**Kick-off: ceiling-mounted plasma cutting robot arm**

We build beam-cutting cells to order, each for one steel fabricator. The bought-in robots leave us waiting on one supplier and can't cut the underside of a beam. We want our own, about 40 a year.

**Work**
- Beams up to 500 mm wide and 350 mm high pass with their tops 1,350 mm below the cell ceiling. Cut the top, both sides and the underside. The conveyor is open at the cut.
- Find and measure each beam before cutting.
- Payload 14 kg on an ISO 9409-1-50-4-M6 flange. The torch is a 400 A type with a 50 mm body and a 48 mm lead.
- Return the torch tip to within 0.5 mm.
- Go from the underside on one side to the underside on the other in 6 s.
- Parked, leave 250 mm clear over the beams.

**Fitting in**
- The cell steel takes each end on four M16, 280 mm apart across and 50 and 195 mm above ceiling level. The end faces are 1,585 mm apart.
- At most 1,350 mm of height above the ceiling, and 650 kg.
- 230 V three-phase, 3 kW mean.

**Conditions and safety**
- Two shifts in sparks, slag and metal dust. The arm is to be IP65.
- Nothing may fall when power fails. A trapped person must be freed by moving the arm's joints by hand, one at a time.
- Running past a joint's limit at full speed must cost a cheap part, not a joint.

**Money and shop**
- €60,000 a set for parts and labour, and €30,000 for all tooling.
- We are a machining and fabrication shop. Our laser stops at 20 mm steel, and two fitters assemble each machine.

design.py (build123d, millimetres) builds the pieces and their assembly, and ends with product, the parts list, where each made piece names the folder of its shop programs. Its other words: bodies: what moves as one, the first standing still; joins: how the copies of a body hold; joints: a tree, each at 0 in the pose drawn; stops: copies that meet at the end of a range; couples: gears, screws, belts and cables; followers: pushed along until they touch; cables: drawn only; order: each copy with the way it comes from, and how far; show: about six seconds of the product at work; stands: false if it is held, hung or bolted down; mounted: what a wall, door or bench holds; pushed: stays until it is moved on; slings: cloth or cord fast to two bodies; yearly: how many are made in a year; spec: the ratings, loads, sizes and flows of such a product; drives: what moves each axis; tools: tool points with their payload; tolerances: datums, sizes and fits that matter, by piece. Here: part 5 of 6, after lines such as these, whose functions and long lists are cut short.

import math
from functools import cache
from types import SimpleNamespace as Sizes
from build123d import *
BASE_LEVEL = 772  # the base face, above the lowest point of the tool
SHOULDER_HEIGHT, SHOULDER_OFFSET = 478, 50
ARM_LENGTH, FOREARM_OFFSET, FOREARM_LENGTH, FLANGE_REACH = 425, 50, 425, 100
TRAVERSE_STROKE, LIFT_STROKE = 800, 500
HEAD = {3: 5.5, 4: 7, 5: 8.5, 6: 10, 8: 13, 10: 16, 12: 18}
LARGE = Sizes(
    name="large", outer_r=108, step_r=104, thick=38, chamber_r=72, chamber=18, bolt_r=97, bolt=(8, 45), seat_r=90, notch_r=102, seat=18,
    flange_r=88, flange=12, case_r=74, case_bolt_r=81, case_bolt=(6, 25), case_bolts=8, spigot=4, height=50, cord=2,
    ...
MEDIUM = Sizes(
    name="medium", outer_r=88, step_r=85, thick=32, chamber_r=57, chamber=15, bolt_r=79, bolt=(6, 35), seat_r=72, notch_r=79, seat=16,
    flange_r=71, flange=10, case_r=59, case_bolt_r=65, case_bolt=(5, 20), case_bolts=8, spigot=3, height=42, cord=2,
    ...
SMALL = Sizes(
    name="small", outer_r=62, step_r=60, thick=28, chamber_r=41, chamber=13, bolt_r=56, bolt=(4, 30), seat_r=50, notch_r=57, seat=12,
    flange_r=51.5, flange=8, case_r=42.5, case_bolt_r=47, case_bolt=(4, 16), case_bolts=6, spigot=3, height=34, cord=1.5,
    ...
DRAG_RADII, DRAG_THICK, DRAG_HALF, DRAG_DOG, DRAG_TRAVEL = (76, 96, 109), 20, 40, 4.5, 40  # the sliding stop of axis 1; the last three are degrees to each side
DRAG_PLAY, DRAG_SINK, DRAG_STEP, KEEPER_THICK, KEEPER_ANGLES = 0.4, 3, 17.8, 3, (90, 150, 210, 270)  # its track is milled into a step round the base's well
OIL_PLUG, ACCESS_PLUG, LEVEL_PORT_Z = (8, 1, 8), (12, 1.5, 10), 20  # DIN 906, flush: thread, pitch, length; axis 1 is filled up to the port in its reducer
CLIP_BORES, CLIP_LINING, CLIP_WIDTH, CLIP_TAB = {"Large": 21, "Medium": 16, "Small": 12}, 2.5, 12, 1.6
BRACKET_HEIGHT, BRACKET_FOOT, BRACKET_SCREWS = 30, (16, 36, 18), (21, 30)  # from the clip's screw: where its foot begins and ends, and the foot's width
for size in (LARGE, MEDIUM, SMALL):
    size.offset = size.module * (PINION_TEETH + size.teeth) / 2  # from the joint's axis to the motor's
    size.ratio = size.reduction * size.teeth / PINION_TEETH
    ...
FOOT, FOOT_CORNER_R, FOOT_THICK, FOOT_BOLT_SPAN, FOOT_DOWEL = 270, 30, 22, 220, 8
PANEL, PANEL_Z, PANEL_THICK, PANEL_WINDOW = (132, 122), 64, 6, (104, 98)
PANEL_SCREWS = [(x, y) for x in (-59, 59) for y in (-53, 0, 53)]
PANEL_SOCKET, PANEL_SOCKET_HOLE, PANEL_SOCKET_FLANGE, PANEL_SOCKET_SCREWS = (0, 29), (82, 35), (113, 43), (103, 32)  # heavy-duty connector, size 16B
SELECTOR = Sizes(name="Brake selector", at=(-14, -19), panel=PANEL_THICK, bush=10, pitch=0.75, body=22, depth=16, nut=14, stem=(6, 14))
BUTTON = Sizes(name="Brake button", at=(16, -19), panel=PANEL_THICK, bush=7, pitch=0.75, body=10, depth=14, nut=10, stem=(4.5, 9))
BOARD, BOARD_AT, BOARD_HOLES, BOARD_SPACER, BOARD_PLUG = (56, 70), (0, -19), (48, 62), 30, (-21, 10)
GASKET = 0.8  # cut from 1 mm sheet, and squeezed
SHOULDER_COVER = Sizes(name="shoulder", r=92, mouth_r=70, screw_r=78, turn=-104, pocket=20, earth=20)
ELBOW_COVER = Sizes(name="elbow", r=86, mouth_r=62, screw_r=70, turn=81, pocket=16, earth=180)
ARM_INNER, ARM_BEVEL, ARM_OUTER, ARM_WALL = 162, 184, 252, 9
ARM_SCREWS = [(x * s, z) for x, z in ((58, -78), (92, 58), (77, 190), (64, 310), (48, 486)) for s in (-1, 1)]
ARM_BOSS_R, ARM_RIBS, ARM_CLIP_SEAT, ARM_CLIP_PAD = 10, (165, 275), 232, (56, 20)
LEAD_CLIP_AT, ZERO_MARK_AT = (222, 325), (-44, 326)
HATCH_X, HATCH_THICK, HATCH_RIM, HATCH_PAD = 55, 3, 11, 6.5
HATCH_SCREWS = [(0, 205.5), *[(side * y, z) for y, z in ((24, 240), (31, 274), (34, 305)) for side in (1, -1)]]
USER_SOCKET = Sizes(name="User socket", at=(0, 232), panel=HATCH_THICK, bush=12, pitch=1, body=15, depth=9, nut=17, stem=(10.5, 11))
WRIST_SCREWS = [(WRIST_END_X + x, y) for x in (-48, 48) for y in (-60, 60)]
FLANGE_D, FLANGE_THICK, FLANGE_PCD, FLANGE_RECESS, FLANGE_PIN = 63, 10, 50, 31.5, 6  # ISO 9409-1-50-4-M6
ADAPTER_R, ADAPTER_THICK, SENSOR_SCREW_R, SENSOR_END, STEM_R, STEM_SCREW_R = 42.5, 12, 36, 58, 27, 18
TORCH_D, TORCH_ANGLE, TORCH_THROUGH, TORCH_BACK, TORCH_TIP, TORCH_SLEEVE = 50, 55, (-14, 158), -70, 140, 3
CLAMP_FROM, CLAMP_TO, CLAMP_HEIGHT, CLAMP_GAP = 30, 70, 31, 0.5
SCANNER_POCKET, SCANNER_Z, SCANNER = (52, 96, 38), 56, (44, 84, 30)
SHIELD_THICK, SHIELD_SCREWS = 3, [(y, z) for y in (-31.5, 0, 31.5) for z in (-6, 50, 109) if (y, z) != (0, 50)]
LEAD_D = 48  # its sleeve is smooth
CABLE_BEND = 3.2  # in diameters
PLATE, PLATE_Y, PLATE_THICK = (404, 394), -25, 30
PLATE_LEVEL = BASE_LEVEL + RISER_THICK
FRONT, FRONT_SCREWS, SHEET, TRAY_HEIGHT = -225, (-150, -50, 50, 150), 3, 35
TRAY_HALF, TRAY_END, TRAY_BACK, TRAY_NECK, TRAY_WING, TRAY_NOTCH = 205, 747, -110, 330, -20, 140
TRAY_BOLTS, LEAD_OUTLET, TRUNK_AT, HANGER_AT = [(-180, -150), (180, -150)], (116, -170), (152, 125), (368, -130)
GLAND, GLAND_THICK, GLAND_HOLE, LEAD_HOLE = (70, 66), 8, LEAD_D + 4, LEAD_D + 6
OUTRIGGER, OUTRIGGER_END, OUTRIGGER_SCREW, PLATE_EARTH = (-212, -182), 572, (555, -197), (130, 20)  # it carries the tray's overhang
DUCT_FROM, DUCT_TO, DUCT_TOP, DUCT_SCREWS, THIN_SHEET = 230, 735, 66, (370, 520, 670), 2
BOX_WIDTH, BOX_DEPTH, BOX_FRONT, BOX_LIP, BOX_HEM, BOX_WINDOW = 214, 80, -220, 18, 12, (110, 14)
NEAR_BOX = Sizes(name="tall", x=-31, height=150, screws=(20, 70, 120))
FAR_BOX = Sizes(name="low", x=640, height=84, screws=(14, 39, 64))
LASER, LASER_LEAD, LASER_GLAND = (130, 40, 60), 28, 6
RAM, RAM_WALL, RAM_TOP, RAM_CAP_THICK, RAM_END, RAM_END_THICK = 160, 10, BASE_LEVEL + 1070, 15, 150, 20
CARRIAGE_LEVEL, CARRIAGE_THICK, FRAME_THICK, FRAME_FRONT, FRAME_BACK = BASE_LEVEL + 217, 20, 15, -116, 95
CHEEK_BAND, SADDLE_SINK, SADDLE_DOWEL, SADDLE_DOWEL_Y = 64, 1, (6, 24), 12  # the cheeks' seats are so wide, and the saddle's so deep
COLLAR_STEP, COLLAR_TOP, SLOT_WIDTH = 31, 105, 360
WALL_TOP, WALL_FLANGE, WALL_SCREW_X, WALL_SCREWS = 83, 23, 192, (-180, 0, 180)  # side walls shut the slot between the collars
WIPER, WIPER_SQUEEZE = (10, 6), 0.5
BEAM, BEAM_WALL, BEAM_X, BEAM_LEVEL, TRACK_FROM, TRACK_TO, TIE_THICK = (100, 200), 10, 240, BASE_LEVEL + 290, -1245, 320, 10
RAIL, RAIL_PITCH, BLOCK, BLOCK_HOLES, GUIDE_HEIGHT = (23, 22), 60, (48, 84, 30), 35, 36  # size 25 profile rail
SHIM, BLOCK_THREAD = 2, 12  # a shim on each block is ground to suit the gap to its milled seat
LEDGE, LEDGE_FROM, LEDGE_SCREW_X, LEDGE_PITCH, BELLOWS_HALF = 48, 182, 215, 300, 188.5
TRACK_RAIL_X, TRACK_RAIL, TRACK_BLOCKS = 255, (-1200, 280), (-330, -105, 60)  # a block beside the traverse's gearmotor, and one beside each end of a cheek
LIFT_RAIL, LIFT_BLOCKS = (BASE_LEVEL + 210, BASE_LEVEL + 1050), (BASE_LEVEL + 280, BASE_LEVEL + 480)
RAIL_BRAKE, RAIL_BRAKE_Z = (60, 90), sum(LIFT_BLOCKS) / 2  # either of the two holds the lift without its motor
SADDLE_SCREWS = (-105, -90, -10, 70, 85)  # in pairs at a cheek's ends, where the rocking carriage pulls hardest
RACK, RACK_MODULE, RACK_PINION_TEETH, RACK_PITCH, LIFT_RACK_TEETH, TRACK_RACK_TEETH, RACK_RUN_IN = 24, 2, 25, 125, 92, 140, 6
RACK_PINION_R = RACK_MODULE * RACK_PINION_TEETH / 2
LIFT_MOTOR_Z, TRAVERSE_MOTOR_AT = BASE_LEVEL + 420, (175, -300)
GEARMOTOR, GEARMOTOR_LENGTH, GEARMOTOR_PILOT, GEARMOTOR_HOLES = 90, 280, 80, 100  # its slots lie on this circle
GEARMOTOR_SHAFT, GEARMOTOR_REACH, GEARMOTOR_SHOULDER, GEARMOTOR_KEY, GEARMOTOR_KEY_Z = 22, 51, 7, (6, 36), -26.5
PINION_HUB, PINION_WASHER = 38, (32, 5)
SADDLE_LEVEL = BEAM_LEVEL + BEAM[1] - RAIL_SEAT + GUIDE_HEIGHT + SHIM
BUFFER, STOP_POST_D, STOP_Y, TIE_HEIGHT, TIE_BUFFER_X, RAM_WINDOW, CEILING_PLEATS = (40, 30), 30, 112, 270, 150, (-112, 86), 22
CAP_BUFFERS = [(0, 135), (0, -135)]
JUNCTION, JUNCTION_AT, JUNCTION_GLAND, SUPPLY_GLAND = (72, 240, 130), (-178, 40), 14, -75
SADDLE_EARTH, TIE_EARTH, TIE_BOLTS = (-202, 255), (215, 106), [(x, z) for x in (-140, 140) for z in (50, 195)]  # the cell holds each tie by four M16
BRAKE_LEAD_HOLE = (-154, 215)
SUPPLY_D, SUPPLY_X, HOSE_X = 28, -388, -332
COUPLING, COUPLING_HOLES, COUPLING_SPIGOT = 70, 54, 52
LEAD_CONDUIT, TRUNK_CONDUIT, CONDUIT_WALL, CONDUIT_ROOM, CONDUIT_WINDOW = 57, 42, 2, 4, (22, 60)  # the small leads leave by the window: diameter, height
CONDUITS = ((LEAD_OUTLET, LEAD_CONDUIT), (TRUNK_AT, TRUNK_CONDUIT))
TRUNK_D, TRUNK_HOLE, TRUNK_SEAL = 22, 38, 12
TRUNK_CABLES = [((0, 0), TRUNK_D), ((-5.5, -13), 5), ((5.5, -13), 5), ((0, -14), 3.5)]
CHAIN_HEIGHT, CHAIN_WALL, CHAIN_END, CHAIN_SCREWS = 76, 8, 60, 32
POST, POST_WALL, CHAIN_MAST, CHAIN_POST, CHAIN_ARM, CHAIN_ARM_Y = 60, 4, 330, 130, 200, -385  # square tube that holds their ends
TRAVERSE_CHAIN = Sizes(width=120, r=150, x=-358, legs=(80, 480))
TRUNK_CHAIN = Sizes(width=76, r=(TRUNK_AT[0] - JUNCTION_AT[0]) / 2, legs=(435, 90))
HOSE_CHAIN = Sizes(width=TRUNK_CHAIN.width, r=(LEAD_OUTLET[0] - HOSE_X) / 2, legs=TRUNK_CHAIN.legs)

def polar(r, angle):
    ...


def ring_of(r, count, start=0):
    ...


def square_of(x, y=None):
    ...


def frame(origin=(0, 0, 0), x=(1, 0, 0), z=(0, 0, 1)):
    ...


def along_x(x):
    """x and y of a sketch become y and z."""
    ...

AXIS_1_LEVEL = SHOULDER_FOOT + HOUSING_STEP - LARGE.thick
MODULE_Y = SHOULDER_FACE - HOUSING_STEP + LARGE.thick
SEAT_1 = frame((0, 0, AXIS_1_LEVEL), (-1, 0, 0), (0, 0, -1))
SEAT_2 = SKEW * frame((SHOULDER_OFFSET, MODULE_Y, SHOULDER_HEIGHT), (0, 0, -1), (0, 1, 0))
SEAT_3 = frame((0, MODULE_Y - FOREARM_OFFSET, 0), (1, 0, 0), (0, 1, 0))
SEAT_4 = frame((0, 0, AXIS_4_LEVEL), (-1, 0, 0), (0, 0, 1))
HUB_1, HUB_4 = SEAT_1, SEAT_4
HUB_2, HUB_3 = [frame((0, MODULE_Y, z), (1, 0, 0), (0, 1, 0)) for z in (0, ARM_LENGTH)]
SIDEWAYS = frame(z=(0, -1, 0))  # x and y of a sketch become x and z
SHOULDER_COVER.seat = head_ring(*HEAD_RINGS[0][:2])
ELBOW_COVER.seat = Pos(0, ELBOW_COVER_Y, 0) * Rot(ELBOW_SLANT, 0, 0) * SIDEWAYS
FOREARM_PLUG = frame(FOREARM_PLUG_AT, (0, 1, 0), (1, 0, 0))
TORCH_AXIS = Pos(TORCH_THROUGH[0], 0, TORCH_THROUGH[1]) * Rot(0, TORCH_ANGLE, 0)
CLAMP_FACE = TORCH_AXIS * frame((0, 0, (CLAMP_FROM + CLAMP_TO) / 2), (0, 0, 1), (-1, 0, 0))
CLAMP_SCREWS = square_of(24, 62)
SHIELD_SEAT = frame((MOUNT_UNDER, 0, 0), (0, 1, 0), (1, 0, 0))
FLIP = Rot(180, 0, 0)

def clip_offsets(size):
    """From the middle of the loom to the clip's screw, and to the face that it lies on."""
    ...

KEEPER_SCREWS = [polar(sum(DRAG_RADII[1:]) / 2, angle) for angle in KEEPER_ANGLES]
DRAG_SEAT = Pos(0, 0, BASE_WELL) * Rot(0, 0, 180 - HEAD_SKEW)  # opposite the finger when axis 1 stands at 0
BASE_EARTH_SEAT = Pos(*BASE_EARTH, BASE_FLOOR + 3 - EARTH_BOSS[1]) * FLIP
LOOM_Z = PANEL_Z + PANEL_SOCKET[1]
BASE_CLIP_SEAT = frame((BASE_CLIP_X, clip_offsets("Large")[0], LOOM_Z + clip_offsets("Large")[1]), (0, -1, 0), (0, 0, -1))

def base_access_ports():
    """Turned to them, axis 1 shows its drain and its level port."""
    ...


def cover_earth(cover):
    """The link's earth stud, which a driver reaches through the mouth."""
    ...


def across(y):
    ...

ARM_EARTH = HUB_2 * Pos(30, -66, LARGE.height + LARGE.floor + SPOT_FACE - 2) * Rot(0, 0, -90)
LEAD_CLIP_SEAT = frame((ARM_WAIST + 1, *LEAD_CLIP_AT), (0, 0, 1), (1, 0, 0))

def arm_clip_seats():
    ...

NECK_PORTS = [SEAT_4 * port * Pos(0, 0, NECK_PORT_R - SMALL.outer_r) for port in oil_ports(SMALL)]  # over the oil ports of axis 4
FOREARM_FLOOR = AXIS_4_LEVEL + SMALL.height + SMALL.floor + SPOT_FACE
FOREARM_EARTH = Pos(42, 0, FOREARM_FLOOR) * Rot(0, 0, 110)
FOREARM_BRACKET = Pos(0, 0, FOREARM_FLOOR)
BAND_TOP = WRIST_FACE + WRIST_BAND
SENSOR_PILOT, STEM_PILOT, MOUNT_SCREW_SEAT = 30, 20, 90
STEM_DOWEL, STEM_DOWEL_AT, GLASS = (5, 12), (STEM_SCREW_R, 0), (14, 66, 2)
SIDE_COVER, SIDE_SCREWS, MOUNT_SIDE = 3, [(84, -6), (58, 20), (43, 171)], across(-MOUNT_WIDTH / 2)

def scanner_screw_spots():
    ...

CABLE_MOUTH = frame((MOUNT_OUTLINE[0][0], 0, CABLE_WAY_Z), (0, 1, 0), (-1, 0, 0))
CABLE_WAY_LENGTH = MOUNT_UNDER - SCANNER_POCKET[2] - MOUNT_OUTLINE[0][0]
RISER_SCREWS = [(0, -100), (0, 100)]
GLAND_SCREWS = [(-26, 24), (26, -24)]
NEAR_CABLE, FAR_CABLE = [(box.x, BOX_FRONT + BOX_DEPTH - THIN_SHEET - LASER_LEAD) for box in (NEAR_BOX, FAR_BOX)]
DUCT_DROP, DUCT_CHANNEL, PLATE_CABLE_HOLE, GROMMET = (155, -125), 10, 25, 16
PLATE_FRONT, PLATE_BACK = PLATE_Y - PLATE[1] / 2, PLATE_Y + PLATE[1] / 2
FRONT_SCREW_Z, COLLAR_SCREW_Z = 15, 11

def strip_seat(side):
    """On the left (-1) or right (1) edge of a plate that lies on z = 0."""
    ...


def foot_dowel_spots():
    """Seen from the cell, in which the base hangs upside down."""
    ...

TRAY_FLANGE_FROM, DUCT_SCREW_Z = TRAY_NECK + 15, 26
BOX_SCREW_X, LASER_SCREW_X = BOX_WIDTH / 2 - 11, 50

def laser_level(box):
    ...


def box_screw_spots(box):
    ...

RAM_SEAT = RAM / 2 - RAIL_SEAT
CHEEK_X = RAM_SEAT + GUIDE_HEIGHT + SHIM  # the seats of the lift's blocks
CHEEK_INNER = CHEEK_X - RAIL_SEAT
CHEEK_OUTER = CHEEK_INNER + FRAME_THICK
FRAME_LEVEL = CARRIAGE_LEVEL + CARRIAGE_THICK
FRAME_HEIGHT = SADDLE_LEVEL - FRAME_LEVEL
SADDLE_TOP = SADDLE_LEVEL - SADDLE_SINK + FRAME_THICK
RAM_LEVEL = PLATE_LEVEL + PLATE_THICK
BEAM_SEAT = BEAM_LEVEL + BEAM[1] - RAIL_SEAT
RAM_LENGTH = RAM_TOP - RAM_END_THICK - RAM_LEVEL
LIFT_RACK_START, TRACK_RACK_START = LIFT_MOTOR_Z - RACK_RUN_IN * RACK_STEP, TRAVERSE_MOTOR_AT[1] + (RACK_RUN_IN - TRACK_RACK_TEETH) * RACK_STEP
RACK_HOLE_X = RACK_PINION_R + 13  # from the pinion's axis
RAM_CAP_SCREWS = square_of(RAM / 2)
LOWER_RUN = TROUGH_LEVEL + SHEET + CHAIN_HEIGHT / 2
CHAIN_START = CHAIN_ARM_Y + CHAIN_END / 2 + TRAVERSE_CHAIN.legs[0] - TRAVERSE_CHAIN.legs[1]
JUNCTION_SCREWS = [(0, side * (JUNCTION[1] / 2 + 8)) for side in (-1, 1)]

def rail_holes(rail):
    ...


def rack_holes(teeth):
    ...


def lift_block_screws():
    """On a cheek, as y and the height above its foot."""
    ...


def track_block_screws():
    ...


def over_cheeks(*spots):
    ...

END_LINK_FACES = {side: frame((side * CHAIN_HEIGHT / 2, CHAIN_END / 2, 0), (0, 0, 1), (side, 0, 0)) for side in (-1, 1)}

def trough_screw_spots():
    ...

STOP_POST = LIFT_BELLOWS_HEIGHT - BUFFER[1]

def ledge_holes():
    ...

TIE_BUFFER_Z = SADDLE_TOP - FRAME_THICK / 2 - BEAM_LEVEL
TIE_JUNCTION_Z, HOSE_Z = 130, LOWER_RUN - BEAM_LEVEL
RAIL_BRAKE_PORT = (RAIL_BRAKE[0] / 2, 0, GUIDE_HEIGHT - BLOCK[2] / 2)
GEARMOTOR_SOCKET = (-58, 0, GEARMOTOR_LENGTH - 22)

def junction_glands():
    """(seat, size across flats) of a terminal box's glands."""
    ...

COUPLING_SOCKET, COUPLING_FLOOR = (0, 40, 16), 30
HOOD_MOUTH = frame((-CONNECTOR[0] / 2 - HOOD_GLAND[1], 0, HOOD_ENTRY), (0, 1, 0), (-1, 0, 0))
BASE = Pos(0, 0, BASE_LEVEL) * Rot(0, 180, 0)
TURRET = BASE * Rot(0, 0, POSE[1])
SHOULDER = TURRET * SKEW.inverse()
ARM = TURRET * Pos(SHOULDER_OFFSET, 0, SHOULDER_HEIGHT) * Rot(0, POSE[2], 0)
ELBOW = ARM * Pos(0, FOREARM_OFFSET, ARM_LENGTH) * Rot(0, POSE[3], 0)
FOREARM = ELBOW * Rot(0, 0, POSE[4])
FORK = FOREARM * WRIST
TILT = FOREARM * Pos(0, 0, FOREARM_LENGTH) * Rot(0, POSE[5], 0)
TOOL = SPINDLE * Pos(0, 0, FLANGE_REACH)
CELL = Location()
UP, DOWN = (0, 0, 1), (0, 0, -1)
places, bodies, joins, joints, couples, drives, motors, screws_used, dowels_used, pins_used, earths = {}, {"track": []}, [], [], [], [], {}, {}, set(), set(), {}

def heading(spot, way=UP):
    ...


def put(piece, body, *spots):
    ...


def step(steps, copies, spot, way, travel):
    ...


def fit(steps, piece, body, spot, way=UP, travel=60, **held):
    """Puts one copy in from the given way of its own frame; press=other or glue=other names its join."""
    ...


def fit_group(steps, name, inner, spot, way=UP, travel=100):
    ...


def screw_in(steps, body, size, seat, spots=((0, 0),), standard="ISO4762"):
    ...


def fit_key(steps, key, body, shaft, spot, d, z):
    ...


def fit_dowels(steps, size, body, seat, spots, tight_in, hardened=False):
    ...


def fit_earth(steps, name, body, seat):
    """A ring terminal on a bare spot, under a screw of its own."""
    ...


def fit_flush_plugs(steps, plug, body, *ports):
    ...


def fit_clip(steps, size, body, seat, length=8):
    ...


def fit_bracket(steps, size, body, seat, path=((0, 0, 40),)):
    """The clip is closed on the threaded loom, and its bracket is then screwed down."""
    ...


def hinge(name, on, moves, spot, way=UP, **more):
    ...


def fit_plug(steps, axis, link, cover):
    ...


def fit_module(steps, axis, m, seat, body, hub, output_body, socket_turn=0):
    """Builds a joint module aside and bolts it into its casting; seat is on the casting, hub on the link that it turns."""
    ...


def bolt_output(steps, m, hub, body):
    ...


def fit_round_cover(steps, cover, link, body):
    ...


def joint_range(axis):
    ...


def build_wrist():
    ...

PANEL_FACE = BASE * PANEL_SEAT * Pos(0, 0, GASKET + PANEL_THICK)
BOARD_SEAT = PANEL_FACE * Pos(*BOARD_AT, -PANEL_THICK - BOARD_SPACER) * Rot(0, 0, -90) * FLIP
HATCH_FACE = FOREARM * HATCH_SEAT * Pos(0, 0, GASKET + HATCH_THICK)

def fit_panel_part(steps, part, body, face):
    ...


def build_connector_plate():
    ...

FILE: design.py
def build_arm():
    # The controller ends the ranges, and axes 1 to 3 have crush stops just beyond; the zeros are set with a dial-gauge fixture between base and flange
    # The bare flange runs through all of axis 5's range; with the torch mount on, the controller keeps it under +100
    for axis, on, moves, spot, way in ((1, "ram", "shoulder", BASE * Pos(0, 0, AXIS_1_LEVEL - 25), UP), (2, "shoulder", "upper arm", ARM * Pos(0, MODULE_Y + 25, 0), (0, 1, 0)),
                                       (3, "upper arm", "elbow", ELBOW * SEAT_3 * Pos(0, 0, 20), UP), (4, "elbow", "forearm", ELBOW * SEAT_4 * Pos(0, 0, 17), UP),
                                       (5, "forearm", "tilt", TILT, (0, 1, 0)), (6, "tilt", "flange", TILT * Pos(0, 0, 50), UP)):
        hinge(f"axis {axis}", on, moves, spot, way, range=joint_range(axis))
    steps = []  # joint faces that have no O-ring or gasket take flange sealant; modules and wrist are filled with oil
    fit(steps, "Shoulder", "shoulder", SHOULDER)
    fit_earth(steps, "shoulder", "shoulder", SHOULDER * cover_earth(SHOULDER_COVER))
    fit_module(steps, 1, LARGE, SHOULDER * SEAT_1, "shoulder", BASE * HUB_1, "ram")
    fit_module(steps, 2, LARGE, SHOULDER * SEAT_2, "shoulder", ARM * HUB_2, "upper arm", socket_turn=180)
    for axis in (1, 2):
        fit_plug(steps, axis, SHOULDER, SHOULDER_COVER)
    inner, drag = [], BASE * DRAG_SEAT
    fit(inner, "Base", "ram", BASE)
    fit(inner, "Drag stop", "drag stop", drag * Pos(0, 0, DRAG_STEP - DRAG_THICK), travel=100)
    fit(inner, "Drag keeper", "ram", drag * Pos(0, 0, DRAG_STEP), travel=80)
    screw_in(inner, "ram", (4, 10), drag * Pos(0, 0, DRAG_STEP + KEEPER_THICK), KEEPER_SCREWS, "ISO7380")
    fit_flush_plugs(inner, ACCESS_PLUG, "ram", *[BASE * port for port in base_access_ports()])
    hinge("drag stop", "ram", "drag stop", drag * Pos(0, 0, DRAG_STEP - DRAG_THICK / 2), range=[-DRAG_TRAVEL, DRAG_TRAVEL])
    fit_group(steps, "base", inner, BASE, DOWN, 120)
    bolt_output(steps, LARGE, BASE * HUB_1, "ram")
    fit_earth(steps, "base", "ram", BASE * BASE_EARTH_SEAT * Rot(0, 0, 180))
    fit_clip(steps, "Large", "ram", BASE * BASE_CLIP_SEAT)
    fit(steps, "Upper arm", "upper arm", ARM, (0, 1, 0), 80)
    bolt_output(steps, LARGE, ARM * HUB_2, "upper arm")
    fit_earth(steps, "upper arm", "upper arm", ARM * ARM_EARTH)
    inner = []
    fit(inner, "Elbow", "elbow", ELBOW)
    fit_earth(inner, "elbow", "elbow", ELBOW * cover_earth(ELBOW_COVER))
    fit_module(inner, 3, MEDIUM, ELBOW * SEAT_3, "elbow", ARM * HUB_3, "upper arm")
    fit_module(inner, 4, SMALL, ELBOW * SEAT_4, "elbow", FOREARM * HUB_4, "forearm")
    for axis in (4, 3):
        fit_plug(inner, axis, ELBOW, ELBOW_COVER)
    fit_flush_plugs(inner, ACCESS_PLUG, "elbow", *[ELBOW * port for port in NECK_PORTS])
    fit(inner, "Forearm", "forearm", FOREARM)
    bolt_output(inner, SMALL, FOREARM * HUB_4, "forearm")
    fit_earth(inner, "forearm", "forearm", FOREARM * FOREARM_EARTH)
    fit_bracket(inner, "Small", "forearm", FOREARM * FOREARM_BRACKET, ((0, 0, 20), (12, 0, 0), (0, 0, 170)))
    fit_group(steps, "elbow", inner, ELBOW, (0, -1, 0), 300)
    bolt_output(steps, MEDIUM, ARM * HUB_3, "upper arm")
    fit_group(steps, "wrist", build_wrist(), FORK, UP, 170)
    screw_in(steps, "forearm", (5, 30), FORK * Pos(0, 0, BAND_TOP), WRIST_SCREWS)
    for seat in arm_clip_seats():
        fit_clip(steps, "Medium", "upper arm", ARM * seat)
    lid = ARM * frame((0, ARM_OUTER, 0), (-1, 0, 0), (0, 1, 0))
    fit(steps, "Arm gasket", "upper arm", lid * Pos(0, 0, GASKET - 1))
    fit(steps, "Arm cover", "upper arm", lid * Pos(0, 0, GASKET))
    screw_in(steps, "upper arm", (5, 20), lid * Pos(0, 0, GASKET + 10), ARM_SCREWS)
    screw_in(steps, "upper arm", (6, 8), ARM * across(ARM_INNER), [ZERO_MARK_AT], "plug")
    fit(steps, "Lead clip", "upper arm", ARM * LEAD_CLIP_SEAT)
    fit_round_cover(steps, SHOULDER_COVER, SHOULDER, "shoulder")
    fit_round_cover(steps, ELBOW_COVER, ELBOW, "elbow")
    fit(steps, "Forearm gasket", "forearm", HATCH_FACE * Pos(0, 0, -HATCH_THICK - 1))
    inner = []
    fit(inner, "Forearm cover", "forearm", HATCH_FACE * Pos(0, 0, -HATCH_THICK))
    fit_panel_part(inner, USER_SOCKET, "forearm", HATCH_FACE)
    fit_group(steps, "forearm cover", inner, HATCH_FACE, UP, 40)
    screw_in(steps, "forearm", (4, 10), HATCH_FACE, HATCH_SCREWS, "ISO7380")
    screw_in(steps, "forearm", (5, 4), FOREARM * FOREARM_PLUG, standard="plug")
    fit(steps, "Connector gasket", "ram", PANEL_FACE * Pos(0, 0, -PANEL_THICK - 1))
    fit_group(steps, "connector plate", build_connector_plate(), PANEL_FACE, UP, 70)
    screw_in(steps, "ram", (4, 12), PANEL_FACE, PANEL_SCREWS, "ISO7380")
    return steps


def fit_tool(steps):
    fit(steps, "Flange dowel", "flange", TOOL * Pos(FLANGE_PCD / 2, 0, -8), press="Tool flange-1")
    fit(steps, "Tool adapter", "flange", TOOL)
    screw_in(steps, "flange", (6, 16), TOOL * Pos(0, 0, ADAPTER_THICK - 6.2), ring_of(FLANGE_PCD / 2, 4, 45))
    fit(steps, "Shock sensor", "flange", TOOL)
    screw_in(steps, "flange", (5, 40), TOOL * Pos(0, 0, SENSOR_END - 16), ring_of(SENSOR_SCREW_R, 4))
    fit_dowels(steps, STEM_DOWEL, "flange", TOOL * Pos(0, 0, SENSOR_END - STEM_DOWEL[1] / 2), [STEM_DOWEL_AT], "Shock sensor-1")
    inner, under = [], TOOL * SHIELD_SEAT
    mount = fit(inner, "Torch mount", "flange", TOOL)
    # The scanner looks out sideways, away from the arc; the wrist turns it to the beam before each cut
    fit(inner, "Scanner glass", "flange", TOOL * MOUNT_SIDE, travel=10)
    fit(inner, "Side cover", "flange", TOOL * MOUNT_SIDE, travel=10)
    screw_in(inner, "flange", (3, 8), TOOL * MOUNT_SIDE * Pos(0, 0, SIDE_COVER), SIDE_SCREWS, "ISO7380")
    fit(inner, "Scanner", "flange", under * Pos(0, 0, -SCANNER_POCKET[2]))
    screw_in(inner, "flange", (4, 35), under * Pos(0, 0, SCANNER[2] - SCANNER_POCKET[2]), scanner_screw_spots())
    fit(inner, "Shield", "flange", under)
    screw_in(inner, "flange", (3, 10), under * Pos(0, 0, SHIELD_THICK), SHIELD_SCREWS, "ISO10642")
    fit_group(steps, "torch mount", inner, TOOL, UP, 100)
    screw_in(steps, "flange", (5, 40), TOOL * Pos(0, 0, MOUNT_SCREW_SEAT), ring_of(STEM_SCREW_R, 4, 45))
    inner = []
    torch = fit(inner, "Torch", "flange", TOOL * TORCH_AXIS, clamp=mount)
    fit(inner, "Torch sleeve", "flange", TOOL * TORCH_AXIS, DOWN, 110, press=torch)
    fit_group(steps, "torch", inner, TOOL * TORCH_AXIS, (-1, 0, 0), 60)
    fit(steps, "Torch clamp", "flange", TOOL * CLAMP_FACE, clamp=torch)
    screw_in(steps, "flange", (5, 30), TOOL * CLAMP_FACE * Pos(0, 0, CLAMP_HEIGHT - 10), CLAMP_SCREWS)


def fit_guide(steps, name, rail, blocks, seat, rail_body, block_body):
    unit = put(f"{name} rail", rail_body, seat) + put(f"{name} block", block_body, *[seat * Pos(0, y, 0) for y in blocks])
    step(steps, unit, seat, UP, 60)
    covered = [y for y in rail_holes(rail) if any(abs(y - block) < (BLOCK[1] + HEAD[6]) / 2 + 3 for block in blocks)]
    for spots in ([y for y in rail_holes(rail) if y not in covered], covered):
        screw_in(steps, rail_body, (6, 20), seat * Pos(0, 0, RAIL[1] - 9), [(0, y) for y in spots])
    steps[-1]["aside"] = {block: heading(seat, (0, math.copysign(100, sum(rail) / 2 - sum(blocks) / len(blocks)), 0)) for block in unit[1:]}


def fit_rack(steps, name, teeth, seat, body):
    rack = fit(steps, f"{name} rack", body, seat)
    screw_in(steps, body, (6, 25), seat * Pos(0, 0, RACK - 7), [(RACK_HOLE_X - RACK_PINION_R, y) for y in rack_holes(teeth)])
    return rack

def fit_gearmotor(steps, name, seat, rack, ratio):
    inner, body = [], f"{name} pinion"
    unit = put("Gearmotor case", "carriage", seat) + put("Gearmotor shaft", body, seat)
    step(inner, unit, seat, UP, 60)
    fit_key(inner, GEARMOTOR_KEY, body, unit[1], seat, GEARMOTOR_SHAFT, GEARMOTOR_KEY_Z)
    pinion = fit(inner, "Rack pinion", body, seat * Pos(0, 0, -GEARMOTOR_REACH), DOWN, glue=unit[1])  # keyed, with retaining compound
    washer = seat * Pos(0, 0, PINION_WASHER[1] - GEARMOTOR_REACH) * FLIP
    fit(inner, "Pinion washer", body, washer, travel=20)
    screw_in(inner, body, (8, 20), washer * Pos(0, 0, PINION_WASHER[1]), standard="ISO10642")
    fit_group(steps, f"{name} gearmotor", inner, seat, UP, 80)
    screw_in(steps, "carriage", (6, 20), seat * Pos(0, 0, 10), ring_of(GEARMOTOR_HOLES / 2, 4, 45))
    hinge(body, "carriage", body, seat)
    couples.append({"follows": body, "drive": name, "ratio": ratio * 180 / (math.pi * RACK_PINION_R), "between": [pinion, rack]})
    # 4.8 N m x 20 x 0.95 on the pinion, at 3060 rpm; the gearbox limits the peak. What hangs on the lift takes 70% of rated, and rests on its brakes between moves.
    drives.append({"joint": name, "by": unit, "rated": 3650, "peak": 5500, "speed": 400, "brake": True})


def fit_junction(steps, body, seat):
    fit(steps, "Junction box", body, seat)
    screw_in(steps, body, (6, 12), seat * Pos(0, 0, 4), JUNCTION_SCREWS)


TRAY = Pos(0, 0, PLATE_LEVEL - SHEET)
LIFT_MOTOR = across(FRAME_FRONT - FRAME_THICK) * Pos(0, LIFT_MOTOR_Z)
TRAVERSE_MOTOR = Pos(*TRAVERSE_MOTOR_AT, SADDLE_TOP)
CARRIAGE_JUNCTION = Pos(*JUNCTION_AT, SADDLE_TOP)
TRACK_JUNCTION = frame((0, TRACK_TO + TIE_THICK, BEAM_LEVEL + TIE_JUNCTION_Z), UP, (0, 1, 0))


TRAVERSE_CHAIN.seat = frame((TRAVERSE_CHAIN.x, CHAIN_START - TRAVERSE_CHAIN.legs[0], LOWER_RUN + TRAVERSE_CHAIN.r), UP, (1, 0, 0))
for chain, (x, y) in ((TRUNK_CHAIN, TRUNK_AT), (HOSE_CHAIN, LEAD_OUTLET)):
    chain.seat = across(y) * Pos(x - chain.r, SADDLE_TOP + CHAIN_MAST - CHAIN_END + chain.legs[0])
HOSE_INLET = frame((HOSE_X, TRACK_TO + TIE_THICK, BEAM_LEVEL + HOSE_Z), z=(0, 1, 0))
RAIL_BRAKES = [frame((side * RAM_SEAT, 0, RAIL_BRAKE_Z), (0, 1, 0), (side, 0, 0)) for side in (1, -1)]


def end_link(chain, moving):
    """A chain's bow lies about its seat, with the fixed leg on -x and the moving leg on +x, both toward -y."""
    return chain.seat * Pos(chain.r if moving else -chain.r, -chain.legs[moving])


def chain_end(chain, moving, outer):
    return end_link(chain, moving) * END_LINK_FACES[1 if moving == outer else -1]


def fit_chain_post(steps, piece, length, body, end, plate):
    """Stands on the plate, with its holes behind a chain's end link."""
    fit(steps, piece, body, Pos((end * Pos(0, 0, POST / 2)).position - Vector(0, 0, length - CHAIN_END / 2)), weld=plate)


def fit_end_link(steps, chain, moving, outer, body, through):
    """It is screwed on by its outer or inner face, through a post or the trough's floor."""
    name, face = "Traverse" if chain is TRAVERSE_CHAIN else "Lift", chain_end(chain, moving, outer)
    step(steps, put(f"{name} chain end", body, end_link(chain, moving)), face, DOWN, 10)
    screw_in(steps, body, (6, 65 if through == POST else 10), face * Pos(0, 0, through), square_of(CHAIN_SCREWS))


def fit_chains(steps):
    fit_end_link(steps, TRAVERSE_CHAIN, False, True, "track", SHEET)
    fit_end_link(steps, TRAVERSE_CHAIN, True, False, "carriage", POST)
    for chain in (TRUNK_CHAIN, HOSE_CHAIN):
        fit_end_link(steps, chain, False, chain is TRUNK_CHAIN, "carriage", POST)
        fit_end_link(steps, chain, True, False, "ram", POST)


def box_front(box):
    return TRAY * Pos(box.x, BOX_FRONT, 0)


def laser_spot(box):
    return box_front(box) * Pos(0, BOX_DEPTH - THIN_SHEET, laser_level(box))


def fit_clinch_nuts(steps, d, sheet, spots):
    nuts = put(f"Clinch nut M{d}", "ram", *spots)
    step(steps, nuts, spots[0], UP, 10)
    joins.extend([nut, sheet, "press"] for nut in nuts)


def build_tray():
    steps = []
    tray = fit(steps, "Tray", "ram", TRAY)
    for box in (NEAR_BOX, FAR_BOX):
        inner = []
        walls = fit(inner, f"{box.name.capitalize()} box frame", "ram", box_front(box), weld=tray)  # TIG, stitched
        fit_clinch_nuts(inner, 3, walls, [box_front(box) * across(2 * THIN_SHEET) * Pos(spot) * FLIP for spot in box_screw_spots(box)])
        fit_group(steps, f"{box.name} box", inner, CELL, DOWN, 60)
    for spot in (NEAR_CABLE, FAR_CABLE):
        fit(steps, "Grommet", "ram", TRAY * Pos(spot), travel=15, snap=tray)
    for box in (NEAR_BOX, FAR_BOX):
        fit(steps, "Line laser", "ram", laser_spot(box), DOWN, 90)
        screw_in(steps, "ram", (4, 10), laser_spot(box) * frame((0, THIN_SHEET, 0), z=(0, 1, 0)), [(side * LASER_SCREW_X, 0) for side in (-1, 1)], "ISO7380")
    fit(steps, "Lead hanger", "ram", TRAY * Pos(HANGER_AT), DOWN)
    fit(steps, "Lock nut", "ram", TRAY * Pos(*HANGER_AT, SHEET))
    return steps


def close_tray(steps):
    for box in (NEAR_BOX, FAR_BOX):
        inner = []
        front = fit(inner, f"{box.name.capitalize()} box cover", "ram", box_front(box) * across(THIN_SHEET))
        fit(inner, "Box bottom", "ram", box_front(box) * Pos(0, 0, -box.height), (0, -1, 0), 100, weld=front)  # TIG, stitched
        fit_group(steps, f"{box.name} box cover", inner, CELL, (0, -1, 0), 100)
        screw_in(steps, "ram", (3, 6), box_front(box) * SIDEWAYS, box_screw_spots(box), "ISO7380")
    inner, flanges = [], [TRAY * frame((0, y, DUCT_SCREW_Z), z=(0, side, 0)) for y, side in ((FRONT, -1), (TRAY_BACK, 1))]
    cover = fit(inner, "Duct cover", "ram", TRAY)
    for flange in flanges:
        fit_clinch_nuts(inner, 4, cover, [flange * Pos(x, 0, -SHEET - THIN_SHEET) * FLIP for x in DUCT_SCREWS])
    fit_group(steps, "duct cover", inner, CELL, UP, 60)
    for flange in flanges:
        screw_in(steps, "ram", (4, 8), flange, [(x, 0) for x in DUCT_SCREWS], "ISO7380")


def build_carriage():
    steps, level = [], Pos(0, 0, FRAME_LEVEL)
    foot = fit(steps, "Carriage foot", "carriage", Pos(0, 0, CARRIAGE_LEVEL))
    walls = [fit(steps, piece, "carriage", level * along_x(x), (0, 1, 0), weld=foot) for piece, x in (("Carriage cheek", CHEEK_INNER), ("Left carriage cheek", -CHEEK_OUTER))]  # MAG fillets
    front = fit(steps, "Carriage front", "carriage", level * across(FRAME_FRONT), weld=foot)
    joins.extend([wall, front, "weld"] for wall in walls)
    inner = []
    plate = fit(inner, "Mounting plate", "ram", Pos(0, 0, PLATE_LEVEL))
    ram = fit(inner, "Ram", "ram", Pos(0, 0, RAM_LEVEL), weld=plate)
    fit(inner, "Ram end", "ram", Pos(0, 0, RAM_LEVEL + RAM_LENGTH), weld=ram)
    fit(inner, "Stop post", "ram", Pos(0, STOP_Y, RAM_LEVEL), weld=plate)
    for name, (spot, _) in zip(("Lead", "Trunk"), CONDUITS):
        fit(inner, f"{name} conduit", "ram", Pos(*spot, RAM_LEVEL), weld=plate)
    fit(inner, "Trunk seal", "ram", Pos(*TRUNK_AT, RAM_LEVEL), DOWN, press=plate)
    fit(inner, "Buffer", "ram", Pos(0, STOP_Y, RAM_LEVEL + STOP_POST))
    fit_earth(inner, "ram", "ram", Pos(*PLATE_EARTH, RAM_LEVEL) * Rot(0, 0, 90))
    for side in (1, -1):
        fit_guide(inner, "Lift", LIFT_RAIL, LIFT_BLOCKS, frame((side * RAM_SEAT, 0, 0), (0, side, 0), (side, 0, 0)), "ram", "carriage")
    for spot in RAIL_BRAKES:
        fit(inner, "Rail brake", "carriage", spot)
    rack = fit_rack(inner, "Lift", LIFT_RACK_TEETH, across(-RAM_SEAT) * Pos(RACK_PINION_R, LIFT_RACK_START), "ram")
    bellows = fit(inner, "Lift bellows", "ram", Pos(0, PLATE_Y, RAM_LEVEL), travel=1100, glue=plate)  # hook-and-loop tape holds both end folds
    joins.append([bellows, foot, "glue"])
    fit_group(steps, "ram", inner, CELL, DOWN, 1100)
    for side in (1, -1):
        shims = put("Guide shim", "carriage", *[frame((side * (CHEEK_X - SHIM), 0, z), (0, side, 0), (side, 0, 0)) for z in (*LIFT_BLOCKS, RAIL_BRAKE_Z)])
        step(steps, shims, CELL, UP, FRAME_HEIGHT)
        screw_in(steps, "carriage", (6, 25), frame((side * CHEEK_OUTER, 0, FRAME_LEVEL), (0, side, 0), (side, 0, 0)), lift_block_screws())
    fit_gearmotor(steps, "lift", LIFT_MOTOR, rack, 1)
    for turn in (0, 180):
        seat = Pos(0, PLATE_Y, FRAME_LEVEL) * Rot(0, 0, turn)
        wall = fit(steps, "Side wall", "carriage", seat, (1, 0, 0), 40)
        screw_in(steps, "carriage", (5, 10), seat * Pos(0, 0, SHEET), [(WALL_SCREW_X, y) for y in WALL_SCREWS], "ISO7380")
        fit(steps, "Wiper", "carriage", seat * Pos(SLOT_WIDTH / 2, 0, BEAM_LEVEL - SHEET + WIPER_SQUEEZE - FRAME_LEVEL), (1, 0, 0), 20, glue=wall)
    return steps


def build_robot():
    joints.append({"name": "traverse", "type": "slide", "on": "track", "moves": "carriage", "at": [0, 0, BEAM_SEAT + 15], "axis": [0, 1, 0], "range": [-TRAVERSE_STROKE, 0]})
    joints.append({"name": "lift", "type": "slide", "on": "carriage", "moves": "ram", "at": [0, 0, sum(LIFT_BLOCKS) / 2], "axis": [0, 0, 1], "range": [-LIFT_STROKE, 0]})
    steps = []
    ties = [fit(steps, "Track tie", "track", Pos(0, TRACK_TO + TIE_THICK, BEAM_LEVEL) * SIDEWAYS)]
    beams = [fit(steps, f"{name} track beam", "track", Pos(side * BEAM_X, 0, BEAM_LEVEL + BEAM[1] / 2), (0, -1, 0), weld=ties[0]) for name, side in (("Left", -1), ("Right", 1))]
    ties.append(fit(steps, "Front tie", "track", Pos(0, TRACK_FROM, BEAM_LEVEL) * SIDEWAYS, weld=beams[0]))
    joins.append([ties[1], beams[1], "weld"])
    for side in (-1, 1):
        fit_guide(steps, "Traverse", TRACK_RAIL, TRACK_BLOCKS, Pos(side * TRACK_RAIL_X, 0, BEAM_SEAT), "track", "carriage")
    rack = fit_rack(steps, "Traverse", TRACK_RACK_TEETH, Pos(TRAVERSE_MOTOR_AT[0] + RACK_PINION_R, TRACK_RACK_START, BEAM_SEAT), "track")
    step(steps, put("Guide shim", "carriage", *[Pos(side * TRACK_RAIL_X, y, SADDLE_LEVEL - SHIM) for side in (-1, 1) for y in TRACK_BLOCKS]), CELL, UP, 20)
    inner = []
    saddle = fit(inner, "Saddle plate", "carriage", Pos(0, 0, SADDLE_LEVEL - SADDLE_SINK))
    for chain in (TRUNK_CHAIN, HOSE_CHAIN):
        fit_chain_post(inner, "Chain mast", CHAIN_MAST, "carriage", chain_end(chain, False, chain is TRUNK_CHAIN), saddle)
    arm = Pos(TRAVERSE_CHAIN.x - CHAIN_END / 2 + CHAIN_ARM, CHAIN_ARM_Y, SADDLE_TOP + POST / 2) * Rot(0, -90, 0)
    fit(inner, "Chain arm", "carriage", arm, (1, 0, 0), weld=saddle)
    fit_group(steps, "saddle", inner, CELL, UP, 60)
    screw_in(steps, "carriage", (6, 25), Pos(0, 0, SADDLE_TOP), track_block_screws())
    fit_group(steps, "carriage", build_carriage(), CELL, DOWN, 850)
    fit_dowels(steps, SADDLE_DOWEL, "carriage", Pos(0, 0, SADDLE_LEVEL - SADDLE_DOWEL[1] / 2), over_cheeks(SADDLE_DOWEL_Y), saddle)
    screw_in(steps, "carriage", (6, 30), Pos(0, 0, SADDLE_TOP), over_cheeks(*SADDLE_SCREWS))
    inner, top = [], Pos(0, 0, RAM_TOP)
    cap = fit(inner, "Ram cap", "ram", top)
    for chain in (TRUNK_CHAIN, HOSE_CHAIN):
        fit_chain_post(inner, "Chain post", CHAIN_POST, "ram", chain_end(chain, True, False), cap)
    fit(inner, "Lead coupling", "ram", top * Pos(*LEAD_OUTLET, RAM_CAP_THICK))
    screw_in(inner, "ram", (6, 16), top * Pos(*LEAD_OUTLET, RAM_CAP_THICK + 6), square_of(COUPLING_HOLES))
    for spot in CAP_BUFFERS:
        fit(inner, "Buffer", "ram", top * Pos(spot) * FLIP)
    fit_group(steps, "ram cap", inner, top)
    screw_in(steps, "ram", (12, 35), top * Pos(0, 0, RAM_CAP_THICK), RAM_CAP_SCREWS)
    fit(steps, "Trunk grip", "ram", top * Pos(*TRUNK_AT, RAM_CAP_THICK), travel=30, press="Trunk conduit-1")
    fit_junction(steps, "carriage", CARRIAGE_JUNCTION)
    fit_earth(steps, "carriage", "carriage", Pos(*SADDLE_EARTH, SADDLE_TOP) * Rot(0, 0, -90))
    fit_gearmotor(steps, "traverse", TRAVERSE_MOTOR, rack, -1)
    fit_junction(steps, "track", TRACK_JUNCTION)
    fit_earth(steps, "track", "track", TRACK_JUNCTION * Pos(TIE_EARTH[1] - TIE_JUNCTION_Z, TIE_EARTH[0]) * Rot(0, 0, -90))
    fit(steps, "Trough", "track", CELL, (-1, 0, 0), 160)
    screws = trough_screw_spots()
    screw_in(steps, "track", (8, 12), screws[0] * Pos(0, 0, SHEET), [(spot.position.Y - screws[0].position.Y, 0) for spot in screws], "ISO7380")
    fit(steps, "Lead coupling", "track", HOSE_INLET * Rot(0, 0, 180))
    screw_in(steps, "track", (6, 16), HOSE_INLET * Pos(0, 0, 6), square_of(COUPLING_HOLES))
    fit_chains(steps)
    for y, side in ((TRACK_TO, -1), (TRACK_FROM, 1)):
        for x in (-TIE_BUFFER_X, TIE_BUFFER_X):
            fit(steps, "Buffer", "track", frame((x, y, BEAM_LEVEL + TIE_BUFFER_Z), z=(0, side, 0)), travel=20)
    collars = []
    for y, side in ((PLATE_FRONT, -1), (PLATE_BACK, 1)):
        seat = frame((0, y, CARRIAGE_LEVEL), (-side, 0, 0), (0, side, 0))
        collars.append(fit(steps, "Collar plate", "carriage", seat))
        screw_in(steps, "carriage", (6, 12), seat * Pos(0, 0, SHEET), [(x, COLLAR_SCREW_Z) for x in FRONT_SCREWS], "ISO7380")
    for body, level, side in (("carriage", CARRIAGE_LEVEL, -1), ("carriage", CARRIAGE_LEVEL, 1), ("ram", PLATE_LEVEL, -1)):
        seat = Pos(0, 0, level) * strip_seat(side)
        fit(steps, "Side strip", body, seat)
        screw_in(steps, body, (6, 12), seat * Pos(0, 0, SHEET), [(x, COLLAR_SCREW_Z) for x in FRONT_SCREWS], "ISO7380")
    for name, y, tie, collar in zip(("Front", "Rear"), (TRACK_FROM, PLATE_BACK + SHEET), ties[::-1], collars):
        bellows = fit(steps, f"{name} ceiling bellows", "carriage", Pos(0, y, BEAM_LEVEL), DOWN, 90, glue=tie)  # hook-and-loop tape holds both end folds
        joins.append([bellows, collar, "glue"])
    for side, seat in ((1, Pos(0, 0, BEAM_LEVEL - SHEET)), (-1, Pos(0, 0, BEAM_LEVEL) * Rot(0, 180, 0))):
        step(steps, put("Ledge", "track", seat), CELL, (side, 0, 0), 120)
        screw_in(steps, "track", (6, 12), Pos(side * LEDGE_SCREW_X, 0, BEAM_LEVEL - SHEET) * FLIP, [(0, -y) for y in ledge_holes()], "ISO7380")
    riser = fit(steps, "Riser", "ram", Pos(0, 0, BASE_LEVEL), DOWN)
    screw_in(steps, "ram", (8, 30), Pos(0, 0, BASE_LEVEL) * FLIP, RISER_SCREWS, "ISO10642")
    for x, y in foot_dowel_spots():
        fit(steps, "Base dowel", "ram", Pos(x, y, BASE_LEVEL - 16), DOWN, press=riser)
    fit_group(steps, "tray", build_tray(), CELL, DOWN, 100)
    screw_in(steps, "ram", (6, 12), TRAY * across(FRONT), [(x, SHEET + FRONT_SCREW_Z) for x in FRONT_SCREWS], "ISO7380")
    screw_in(steps, "ram", (12, 25), TRAY * FLIP, [(x, -y) for x, y in TRAY_BOLTS], "ISO4017")
    screw_in(steps, "ram", (6, 12), TRAY * Pos(OUTRIGGER_SCREW) * FLIP)
    close_tray(steps)
    fit(steps, "Lead seal", "ram", TRAY * Pos(LEAD_OUTLET), DOWN, 45, press="Mounting plate-1")
    gland = TRAY * Pos(*LEAD_OUTLET, -GLAND_THICK)
    fit(steps, "Gland plate", "ram", gland, DOWN)
    screw_in(steps, "ram", (5, 20), gland * FLIP, [(x, -y) for x, y in GLAND_SCREWS], "ISO10642")
    fit_group(steps, "arm", build_arm(), CELL, DOWN, 400)
    for x, y in square_of(FOOT_BOLT_SPAN):
        screws = screw_in([], "ram", (12, 60), BASE * Pos(x, y, FOOT_THICK - 1))
        steps.append({"put": screws, "path": [[0, 0, -70], [-4 * x, 0, 0]]})
    fit(steps, "Connector hood", "ram", PANEL_FACE * Pos(PANEL_SOCKET), travel=20, clamp="Main connector-1")
    fit_tool(steps)
    return steps


order = build_robot()


def copies(piece, shape):
    return [spot * shape for spot in places[piece]]


# Cables. The controller and the plasma supply stand in cabinets of their own
# Rails, from the controller through the track's terminal box, the energy chains, the carriage's terminal box and the main connector:
#   230 V three-phase from one servo amplifier an axis: 10 A rated and 22 A peak to motors 1 and 2 (1.5 mm2), 8 and 12 A to each gearmotor (1.5 mm2),
#     4.6 and 10 A to motor 3 (0.75 mm2), 2.7 and 8 A to motors 4, 5 and 6 (0.5 mm2). So wound, none has over 200 V of its own at top speed.
#     The main switch and a fuse for each amplifier are in the cabinet.
#   Earth: a core to each motor's socket, and so to its bare metal housing. Track, carriage and ram have a stud each, wired to a terminal box;
#     base, shoulder, upper arm, elbow and forearm have a stud each, wired to the main connector, so that no plug carries a link's earth.
#   24 V, 8 A for the brakes: one output each, on a pair in the motor's lead, and one for the valves of the two rail brakes, whose air comes with the supply cable.
#   24 V, 2 A for the brake board, from a battery-backed supply that no stop, door or sensor opens: the board frees one brake of the arm at a time by hand.
#     Lift and traverse have no such release, since the arm would fall.
#   12 V, 1.5 A for the encoders: supply and data on one screened pair in the motor's lead, to its amplifier.
#   24 V, 2 A for the sensors: a cable to each profile sensor. The screened cables of collision sensor and scanner run in the torch lead's sleeve to the
#     socket on its coupling, and from there to the carriage's terminal box. The user cable ends at the forearm's socket, which this tool leaves capped.
#   The cell's stop buttons, its door switch and the collision sensor open the amplifiers' safe-torque-off inputs and the 8 A brake rail, and end the arc.
#   Hose and sleeved lead take 400 A from the coupling on the track to the torch; the current returns through the beam and the cell's own work lead.
# The main connector has 6 contacts of 40 A for motors 1 and 2, 20 of 10 A for the other 12 phases, and 36 signal contacts for 12 brake, 12 encoder, 8 user and 2 release lines;
#   earth cores and screens end on its frame. The motors' plugs are screwed fast: M23 for 30 A on motors 1 and 2, and M15 for 14 A on the others.
# Inside the arm a motor's lead has no jacket: it is loose 600 V ETFE wire in a thin braid, which can twist. Four cores of 2.1 (1.5 mm2), 1.6 (0.75) or 1.4 (0.5),

EARTH_WIRE, EARTH_D, USER_D, MOTOR_LEADS = "#8db52c rubber", 3.5, 5, {1: 8, 2: 8, 3: 6.5, 4: 6, 5: 6, 6: 6}
# Where each strand lies in the loom: through axis 1, through axes 2 and 3, and through axis 4
LANES = ({1: (6.7, 1.8), 2: (3.9, -5.7), 3: (-3.6, 6.8), 4: (-7.6, 2), 5: (-0.3, 1.4), 6: (-5.2, -5.9), "user": (2.2, 6.5),
          "shoulder": (-1.6, -9), "upper arm": (-8.6, -2.7), "elbow": (-4.2, -1.3), "forearm": (-1.3, -3.2)},
         {3: (-0.4, 5.3), 4: (-5.4, 1.5), 5: (5, -2.5), 6: (-1.3, -3.4), "user": (4.8, 3), "upper arm": (-6.1, -3.2), "elbow": (1.3, 0.6), "forearm": (2.3, -6.5)},
         {5: (3.1, -0.8), 6: (-3.1, -0.8), "user": (0, 3.7), "forearm": (0, -4.5)})


def on(body, seat, *spots):
    return [(body, (seat * Pos(spot)).position) for spot in spots]


def waypoint(body, spot, way):
    return [body, [round(v, 2) for v in spot], [round(v, 4) for v in way.normalized()]]


def cable(d, corners, finish="black rubber"):
    """Straight runs between (body, point) corners, each of which is rounded; in the loom, a corner also names the thickest strand, which sets the bend."""
    runs = [b[1] - a[1] for a, b in zip(corners, corners[1:])]
    through = [waypoint(*corners[0][:2], runs[0])]
    for (body, spot, *thickest), before, after in zip(corners[1:], runs, runs[1:]):
        reach = CABLE_BEND * max([d, *thickest]) * math.tan(math.radians(before.get_angle(after) / 2))
        ends = [(spot - before.normalized() * reach, before), (spot + after.normalized() * reach, after)] if reach > 0.5 else [(spot, after)]
        through += [waypoint(body, *end) for end in ends]
    return {"d": d, "finish": finish, "through": through + [waypoint(*corners[-1][:2], runs[-1])]}


def lane(corners, offset):
    """The corners of a cable that runs beside the middle of a loom."""
    runs = [(b - a).normalized() for (_, a), (_, b) in zip(corners, corners[1:])]
    shifted = []
    for (body, spot), before, after in zip(corners, runs[:1] + runs, runs + runs[-1:]):
        offset -= before * (offset.dot(before + after) / before.dot(before + after))
        shifted.append((body, spot + offset))
    return shifted


INSERT = PANEL_FACE * Pos(*PANEL_SOCKET, -16)


def arm_loom():
    """The middle of the harness in three stretches, each of which ends behind a clip."""
    loom_y = ARM_CLIP_SEAT + clip_offsets("Medium")[1]
    behind = BRACKET_HEIGHT + CLIP_WIDTH / 2 + 2
    first = on("ram", INSERT, (0, 0, 0)) + on("ram", BASE, (0, 0, LOOM_Z)) + on("shoulder", TURRET, (0, 0, AXIS_1_LEVEL + LARGE.thick + behind + 10))
    second = on("shoulder", TURRET, (0, 0, 360), (-6, 8, 425), (-2, 24, SHOULDER_HEIGHT), (SHOULDER_OFFSET, 70, SHOULDER_HEIGHT))
    second += on("upper arm", ARM, (0, loom_y, 0), (0, loom_y, ARM_RIBS[0] + 30), (0, loom_y, ARM_LENGTH)) + on("elbow", ELBOW * SEAT_3, (0, 0, -MEDIUM.thick - behind))
    return first, second, on("elbow", ELBOW, (0, 0, 0)) + on("forearm", FOREARM, (0, 0, FOREARM_FLOOR + behind))


def in_loom(name):
    """A strand's corners, from the main connector as far as it runs in the loom."""
    middle, corners = [], []
    for stretch, lanes in zip(arm_loom(), LANES):
        if name in lanes:
            middle += stretch
            thickest = max(MOTOR_LEADS.get(other, 0) for other in lanes)
            corners += [(*corner, thickest) for corner in lane(middle, (INSERT * Pos(lanes[name])).position - INSERT.position)[len(corners):]]
    return corners


LINKS = {"shoulder": TURRET, "upper arm": ARM, "elbow": ELBOW, "forearm": FOREARM}
# From the loom to each plug or stud: the link, the corners in it, and the last straight run. The wrist's leads are long enough to draw it out.
BRANCHES = {1: ("shoulder", [(-22, -23, 298), (-54, -52, 343), (-73, -75, 360)], 19), 2: ("shoulder", [(-22, -27, 345), (-33, -33, 372)], 30),
            3: ("elbow", [(2, 24, -7), (-17, 16, -30), (-44, -9, -38)], 23), 4: ("elbow", [(-8, 12, -5), (11, 9, -46), (7, 43, -40), (-3, 65, -46)], 26),
            5: ("forearm", [(-4, 4, 240), (24, 16, 264), (5, -10, 299), (-22, -26, 289), (-44, -9, 283)], 30),
            6: ("forearm", [(-3, -5, 237), (16, -15, 253), (37, 1, 289), (-22, 10, 308), (-22, -50, 296)], 10),
            "user": ("forearm", [(-4, -1, 273), (35, 2, 271)], 21), "shoulder": ("shoulder", [(12, -9, 284), (23, -40, 345), (30, -61, 386)], 10),
            "upper arm": ("upper arm", [(40, 238, 195), (38, 232, 130)], 14), "elbow": ("elbow", [(0, 9, -5), (-18, -26, 14), (-29, -49, 26)], 10),
            "forearm": ("forearm", [(-6, 1, 229), (-25, 14, 227), (-21, 15, 209), (8, 16, 197)], 14)}


def branch(name, end):
    """The whole way of a strand, which enters its end against the end's z."""
    link, spots, straight = BRANCHES[name]
    corners = in_loom(name)[:-2 if name == "upper arm" else None]
    return corners + on(link, LINKS[link], *spots) + on(link, end, (0, 0, straight), (0, 0, 0))


def arm_cables():
    looms = [cable(MOTOR_LEADS[axis], branch(axis, motor.socket * Pos(0, 0, motor.m.plug.length))) for axis, motor in motors.items()]
    looms.append(cable(USER_D, branch("user", HATCH_FACE * Pos(*USER_SOCKET.at, -HATCH_THICK - USER_SOCKET.depth) * FLIP)))
    for motor in motors.values():
        m, top = motor.m, motor.m.can + motor.m.brake
        looms.append(cable(m.lead - 0.5, on(motor.body, motor.seat, (0, m.lead_r, top), (0, m.lead_r, m.stator)), "orange rubber"))
        looms.append(cable(2, on(motor.body, motor.seat, (4.5, m.lead_r, top), (4.5, m.lead_r, top - 5)), "red rubber"))
    for switch in (SELECTOR, BUTTON):
        looms.append(cable(3, on("ram", PANEL_FACE * Pos(*switch.at, -PANEL_THICK), (0, 0, -switch.depth), (0, 0, -BOARD_SPACER)), "grey rubber"))
    return looms + [cable(4, on("ram", INSERT, (-30, 0, 0), (-30, 0, -38)) + on("ram", BOARD_SEAT * Pos(BOARD_PLUG), (0, 0, 35), (0, 0, 1.6)), "grey rubber")]


def tool_cables():
    sensor = TOOL * Rot(0, 0, 135) * Pos(ADAPTER_R, 0, 32)
    into_sleeve = lambda y: on("flange", TOOL * TORCH_AXIS, (LEAD_D / 2 - 4, y, TORCH_BACK - 12))
    return [cable(4, on("flange", sensor, (-4, 0, 0), (16, 0, 0)) + into_sleeve(8)),
            cable(4, on("flange", TOOL * CABLE_MOUTH, (0, 0, -CABLE_WAY_LENGTH), (0, 0, 12)) + into_sleeve(0))]


def gland(body, box, name, *outs):
    """Corners at so many mm from a gland of a terminal box."""
    return on(body, box * junction_glands()[name][0], *[(0, 0, JUNCTION_GLAND + out) for out in outs])


def through_chain(chain, fixed, moving, aside=0, outward=0, inset=0):
    """Waypoints from a chain's fixed end, round its bow, to its moving end."""
    r, (start, end) = chain.r + outward, [leg - inset for leg in chain.legs]
    spots = [(fixed, (-r, -start), (0, 1, 0)), (moving, (-r, 0), (0, 1, 0))]
    spots += [(moving, polar(r, angle), (*polar(1, angle - 90), 0)) for angle in (135, 90, 45, 0)] + [(moving, (r, -end), (0, -1, 0))]
    return [waypoint(body, (chain.seat * Pos(*spot, aside)).position, Vector(heading(chain.seat, way))) for body, spot, way in spots]


def chained(d, *parts, finish="black rubber"):
    """A cable of runs between corners, and of waypoints through chains; a run takes the place of a chain's end that it meets."""
    through = []
    for before, part, after in zip((None, *parts), parts, (*parts[1:], None)):
        if len(part[0]) == 3:
            through += part[bool(before):len(part) - bool(after)]
        else:
            ends = [[(point[0], Vector(point[1]))] if other else [] for other, point in ((before, before and before[-1]), (after, after and after[0]))]
            through += cable(d, ends[0] + part + ends[1])["through"]
    return {"d": d, "finish": finish, "through": through}

def gantry_cables():
    duct, top, upper_run = PLATE_LEVEL + PLATE_THICK / 2, RAM_TOP + RAM_CAP_THICK, LOWER_RUN + 2 * TRAVERSE_CHAIN.r
    along_track = lambda x: through_chain(TRAVERSE_CHAIN, "track", "carriage", x - TRAVERSE_CHAIN.x)
    over_ram = lambda x, y: [on("carriage", CARRIAGE_JUNCTION * junction_glands()["lid"][0], (-x, y, JUNCTION_GLAND)), through_chain(TRUNK_CHAIN, "carriage", "ram", -y, x)]
    window = RAM_LEVEL + CONDUIT_WINDOW[1]
    down_conduit = lambda spot: on("ram", Pos(TRUNK_AT) * Pos(spot), (0, 0, top), (0, 0, window), (0, -40, window))
    lasers = [on("ram", laser_spot(box), (0, -LASER_LEAD, LASER[2] / 2 + LASER_GLAND)) for box in (NEAR_BOX, FAR_BOX)]
    _, (near, _), (far, _), (earth, _) = TRUNK_CABLES
    # The trunk hangs in a loop under the plate, so that its hood can be drawn off
    to_hood = on("ram", Pos(TRUNK_AT), (0, 0, top), (0, 0, PLATE_LEVEL)) + on("ram", PANEL_FACE * Pos(PANEL_SOCKET) * HOOD_MOUTH, (0, 0, 115), (0, 0, 0))
    motor_socket = lambda seat: on("carriage", seat * Pos(GEARMOTOR_SOCKET), (-45, 0, 0), (0, 0, 0))
    to_trough = gland("track", TRACK_JUNCTION, "lid", 0, 100) + on("track", CELL, (SUPPLY_X, TRACK_TO + TIE_THICK + JUNCTION[2] + JUNCTION_GLAND + 100, LOWER_RUN))
    rail_brake = lambda spot, x: (on("carriage", spot * Pos(RAIL_BRAKE_PORT), (0, 0, 0), (100, 0, 0)) + on("carriage", Pos(BRAKE_LEAD_HOLE), (x, 0, RAIL_BRAKE_Z + 40), (x, 0, SADDLE_TOP + 40))
                                  + on("carriage", CARRIAGE_JUNCTION * junction_glands()["rail brakes"][0], (x, 0, JUNCTION_GLAND)))
    return [
        chained(SUPPLY_D, to_trough, along_track(SUPPLY_X), on("carriage", CELL, (SUPPLY_X, JUNCTION_AT[1] + SUPPLY_GLAND, upper_run)) + gland("carriage", CARRIAGE_JUNCTION, "supply", 0)),
        chained(LEAD_D, on("track", HOSE_INLET, (0, 0, -RAM_CAP_THICK), (0, 0, -RAM_CAP_THICK - CHAIN_END)), along_track(HOSE_X), on("carriage", CELL, (HOSE_X, LEAD_OUTLET[1], upper_run)),
                through_chain(HOSE_CHAIN, "carriage", "ram"), on("ram", Pos(LEAD_OUTLET), (0, 0, top + COUPLING_FLOOR)), finish="#9a9c92 rubber"),
        cable(12, gland("carriage", CARRIAGE_JUNCTION, "traverse", 0, 150) + motor_socket(TRAVERSE_MOTOR), "orange rubber"),
        cable(12, gland("carriage", CARRIAGE_JUNCTION, "lift", 0, 100) + on("carriage", CELL, (-80, -265, SADDLE_TOP + 35), (-85, -290, LIFT_MOTOR_Z + 55)) + motor_socket(LIFT_MOTOR), "orange rubber"),
        *[cable(6, rail_brake(spot, x), "blue rubber") for spot, x in zip(RAIL_BRAKES, (3.5, -3.5))],
        chained(TRUNK_D, *over_ram(0, 0), to_hood),
        chained(5, *over_ram(*near), down_conduit(near) + on("ram", CELL, (125, -100, window), (*NEAR_CABLE, window)) + lasers[0]),
        chained(5, *over_ram(*far), down_conduit(far) + on("ram", Pos(DUCT_DROP), (-4, 0, window), (-4, 0, duct))
                + on("ram", Pos(FAR_CABLE), (-400, DUCT_DROP[1] - FAR_CABLE[1], duct), (0, 0, duct + 5)) + lasers[1]),
        chained(EARTH_D, *over_ram(*earth), down_conduit(earth) + on(*earths["ram"], (20, 0, 0), (0, 0, 0)), finish=EARTH_WIRE),
        chained(6, *over_ram(14, -10), on("ram", Pos(TRUNK_AT), (14, -10, top + 35)) + on("ram", Pos(*LEAD_OUTLET, top) * Pos(COUPLING_SOCKET), (0, 40, 0), (0, 0, 0)), finish="grey rubber")]
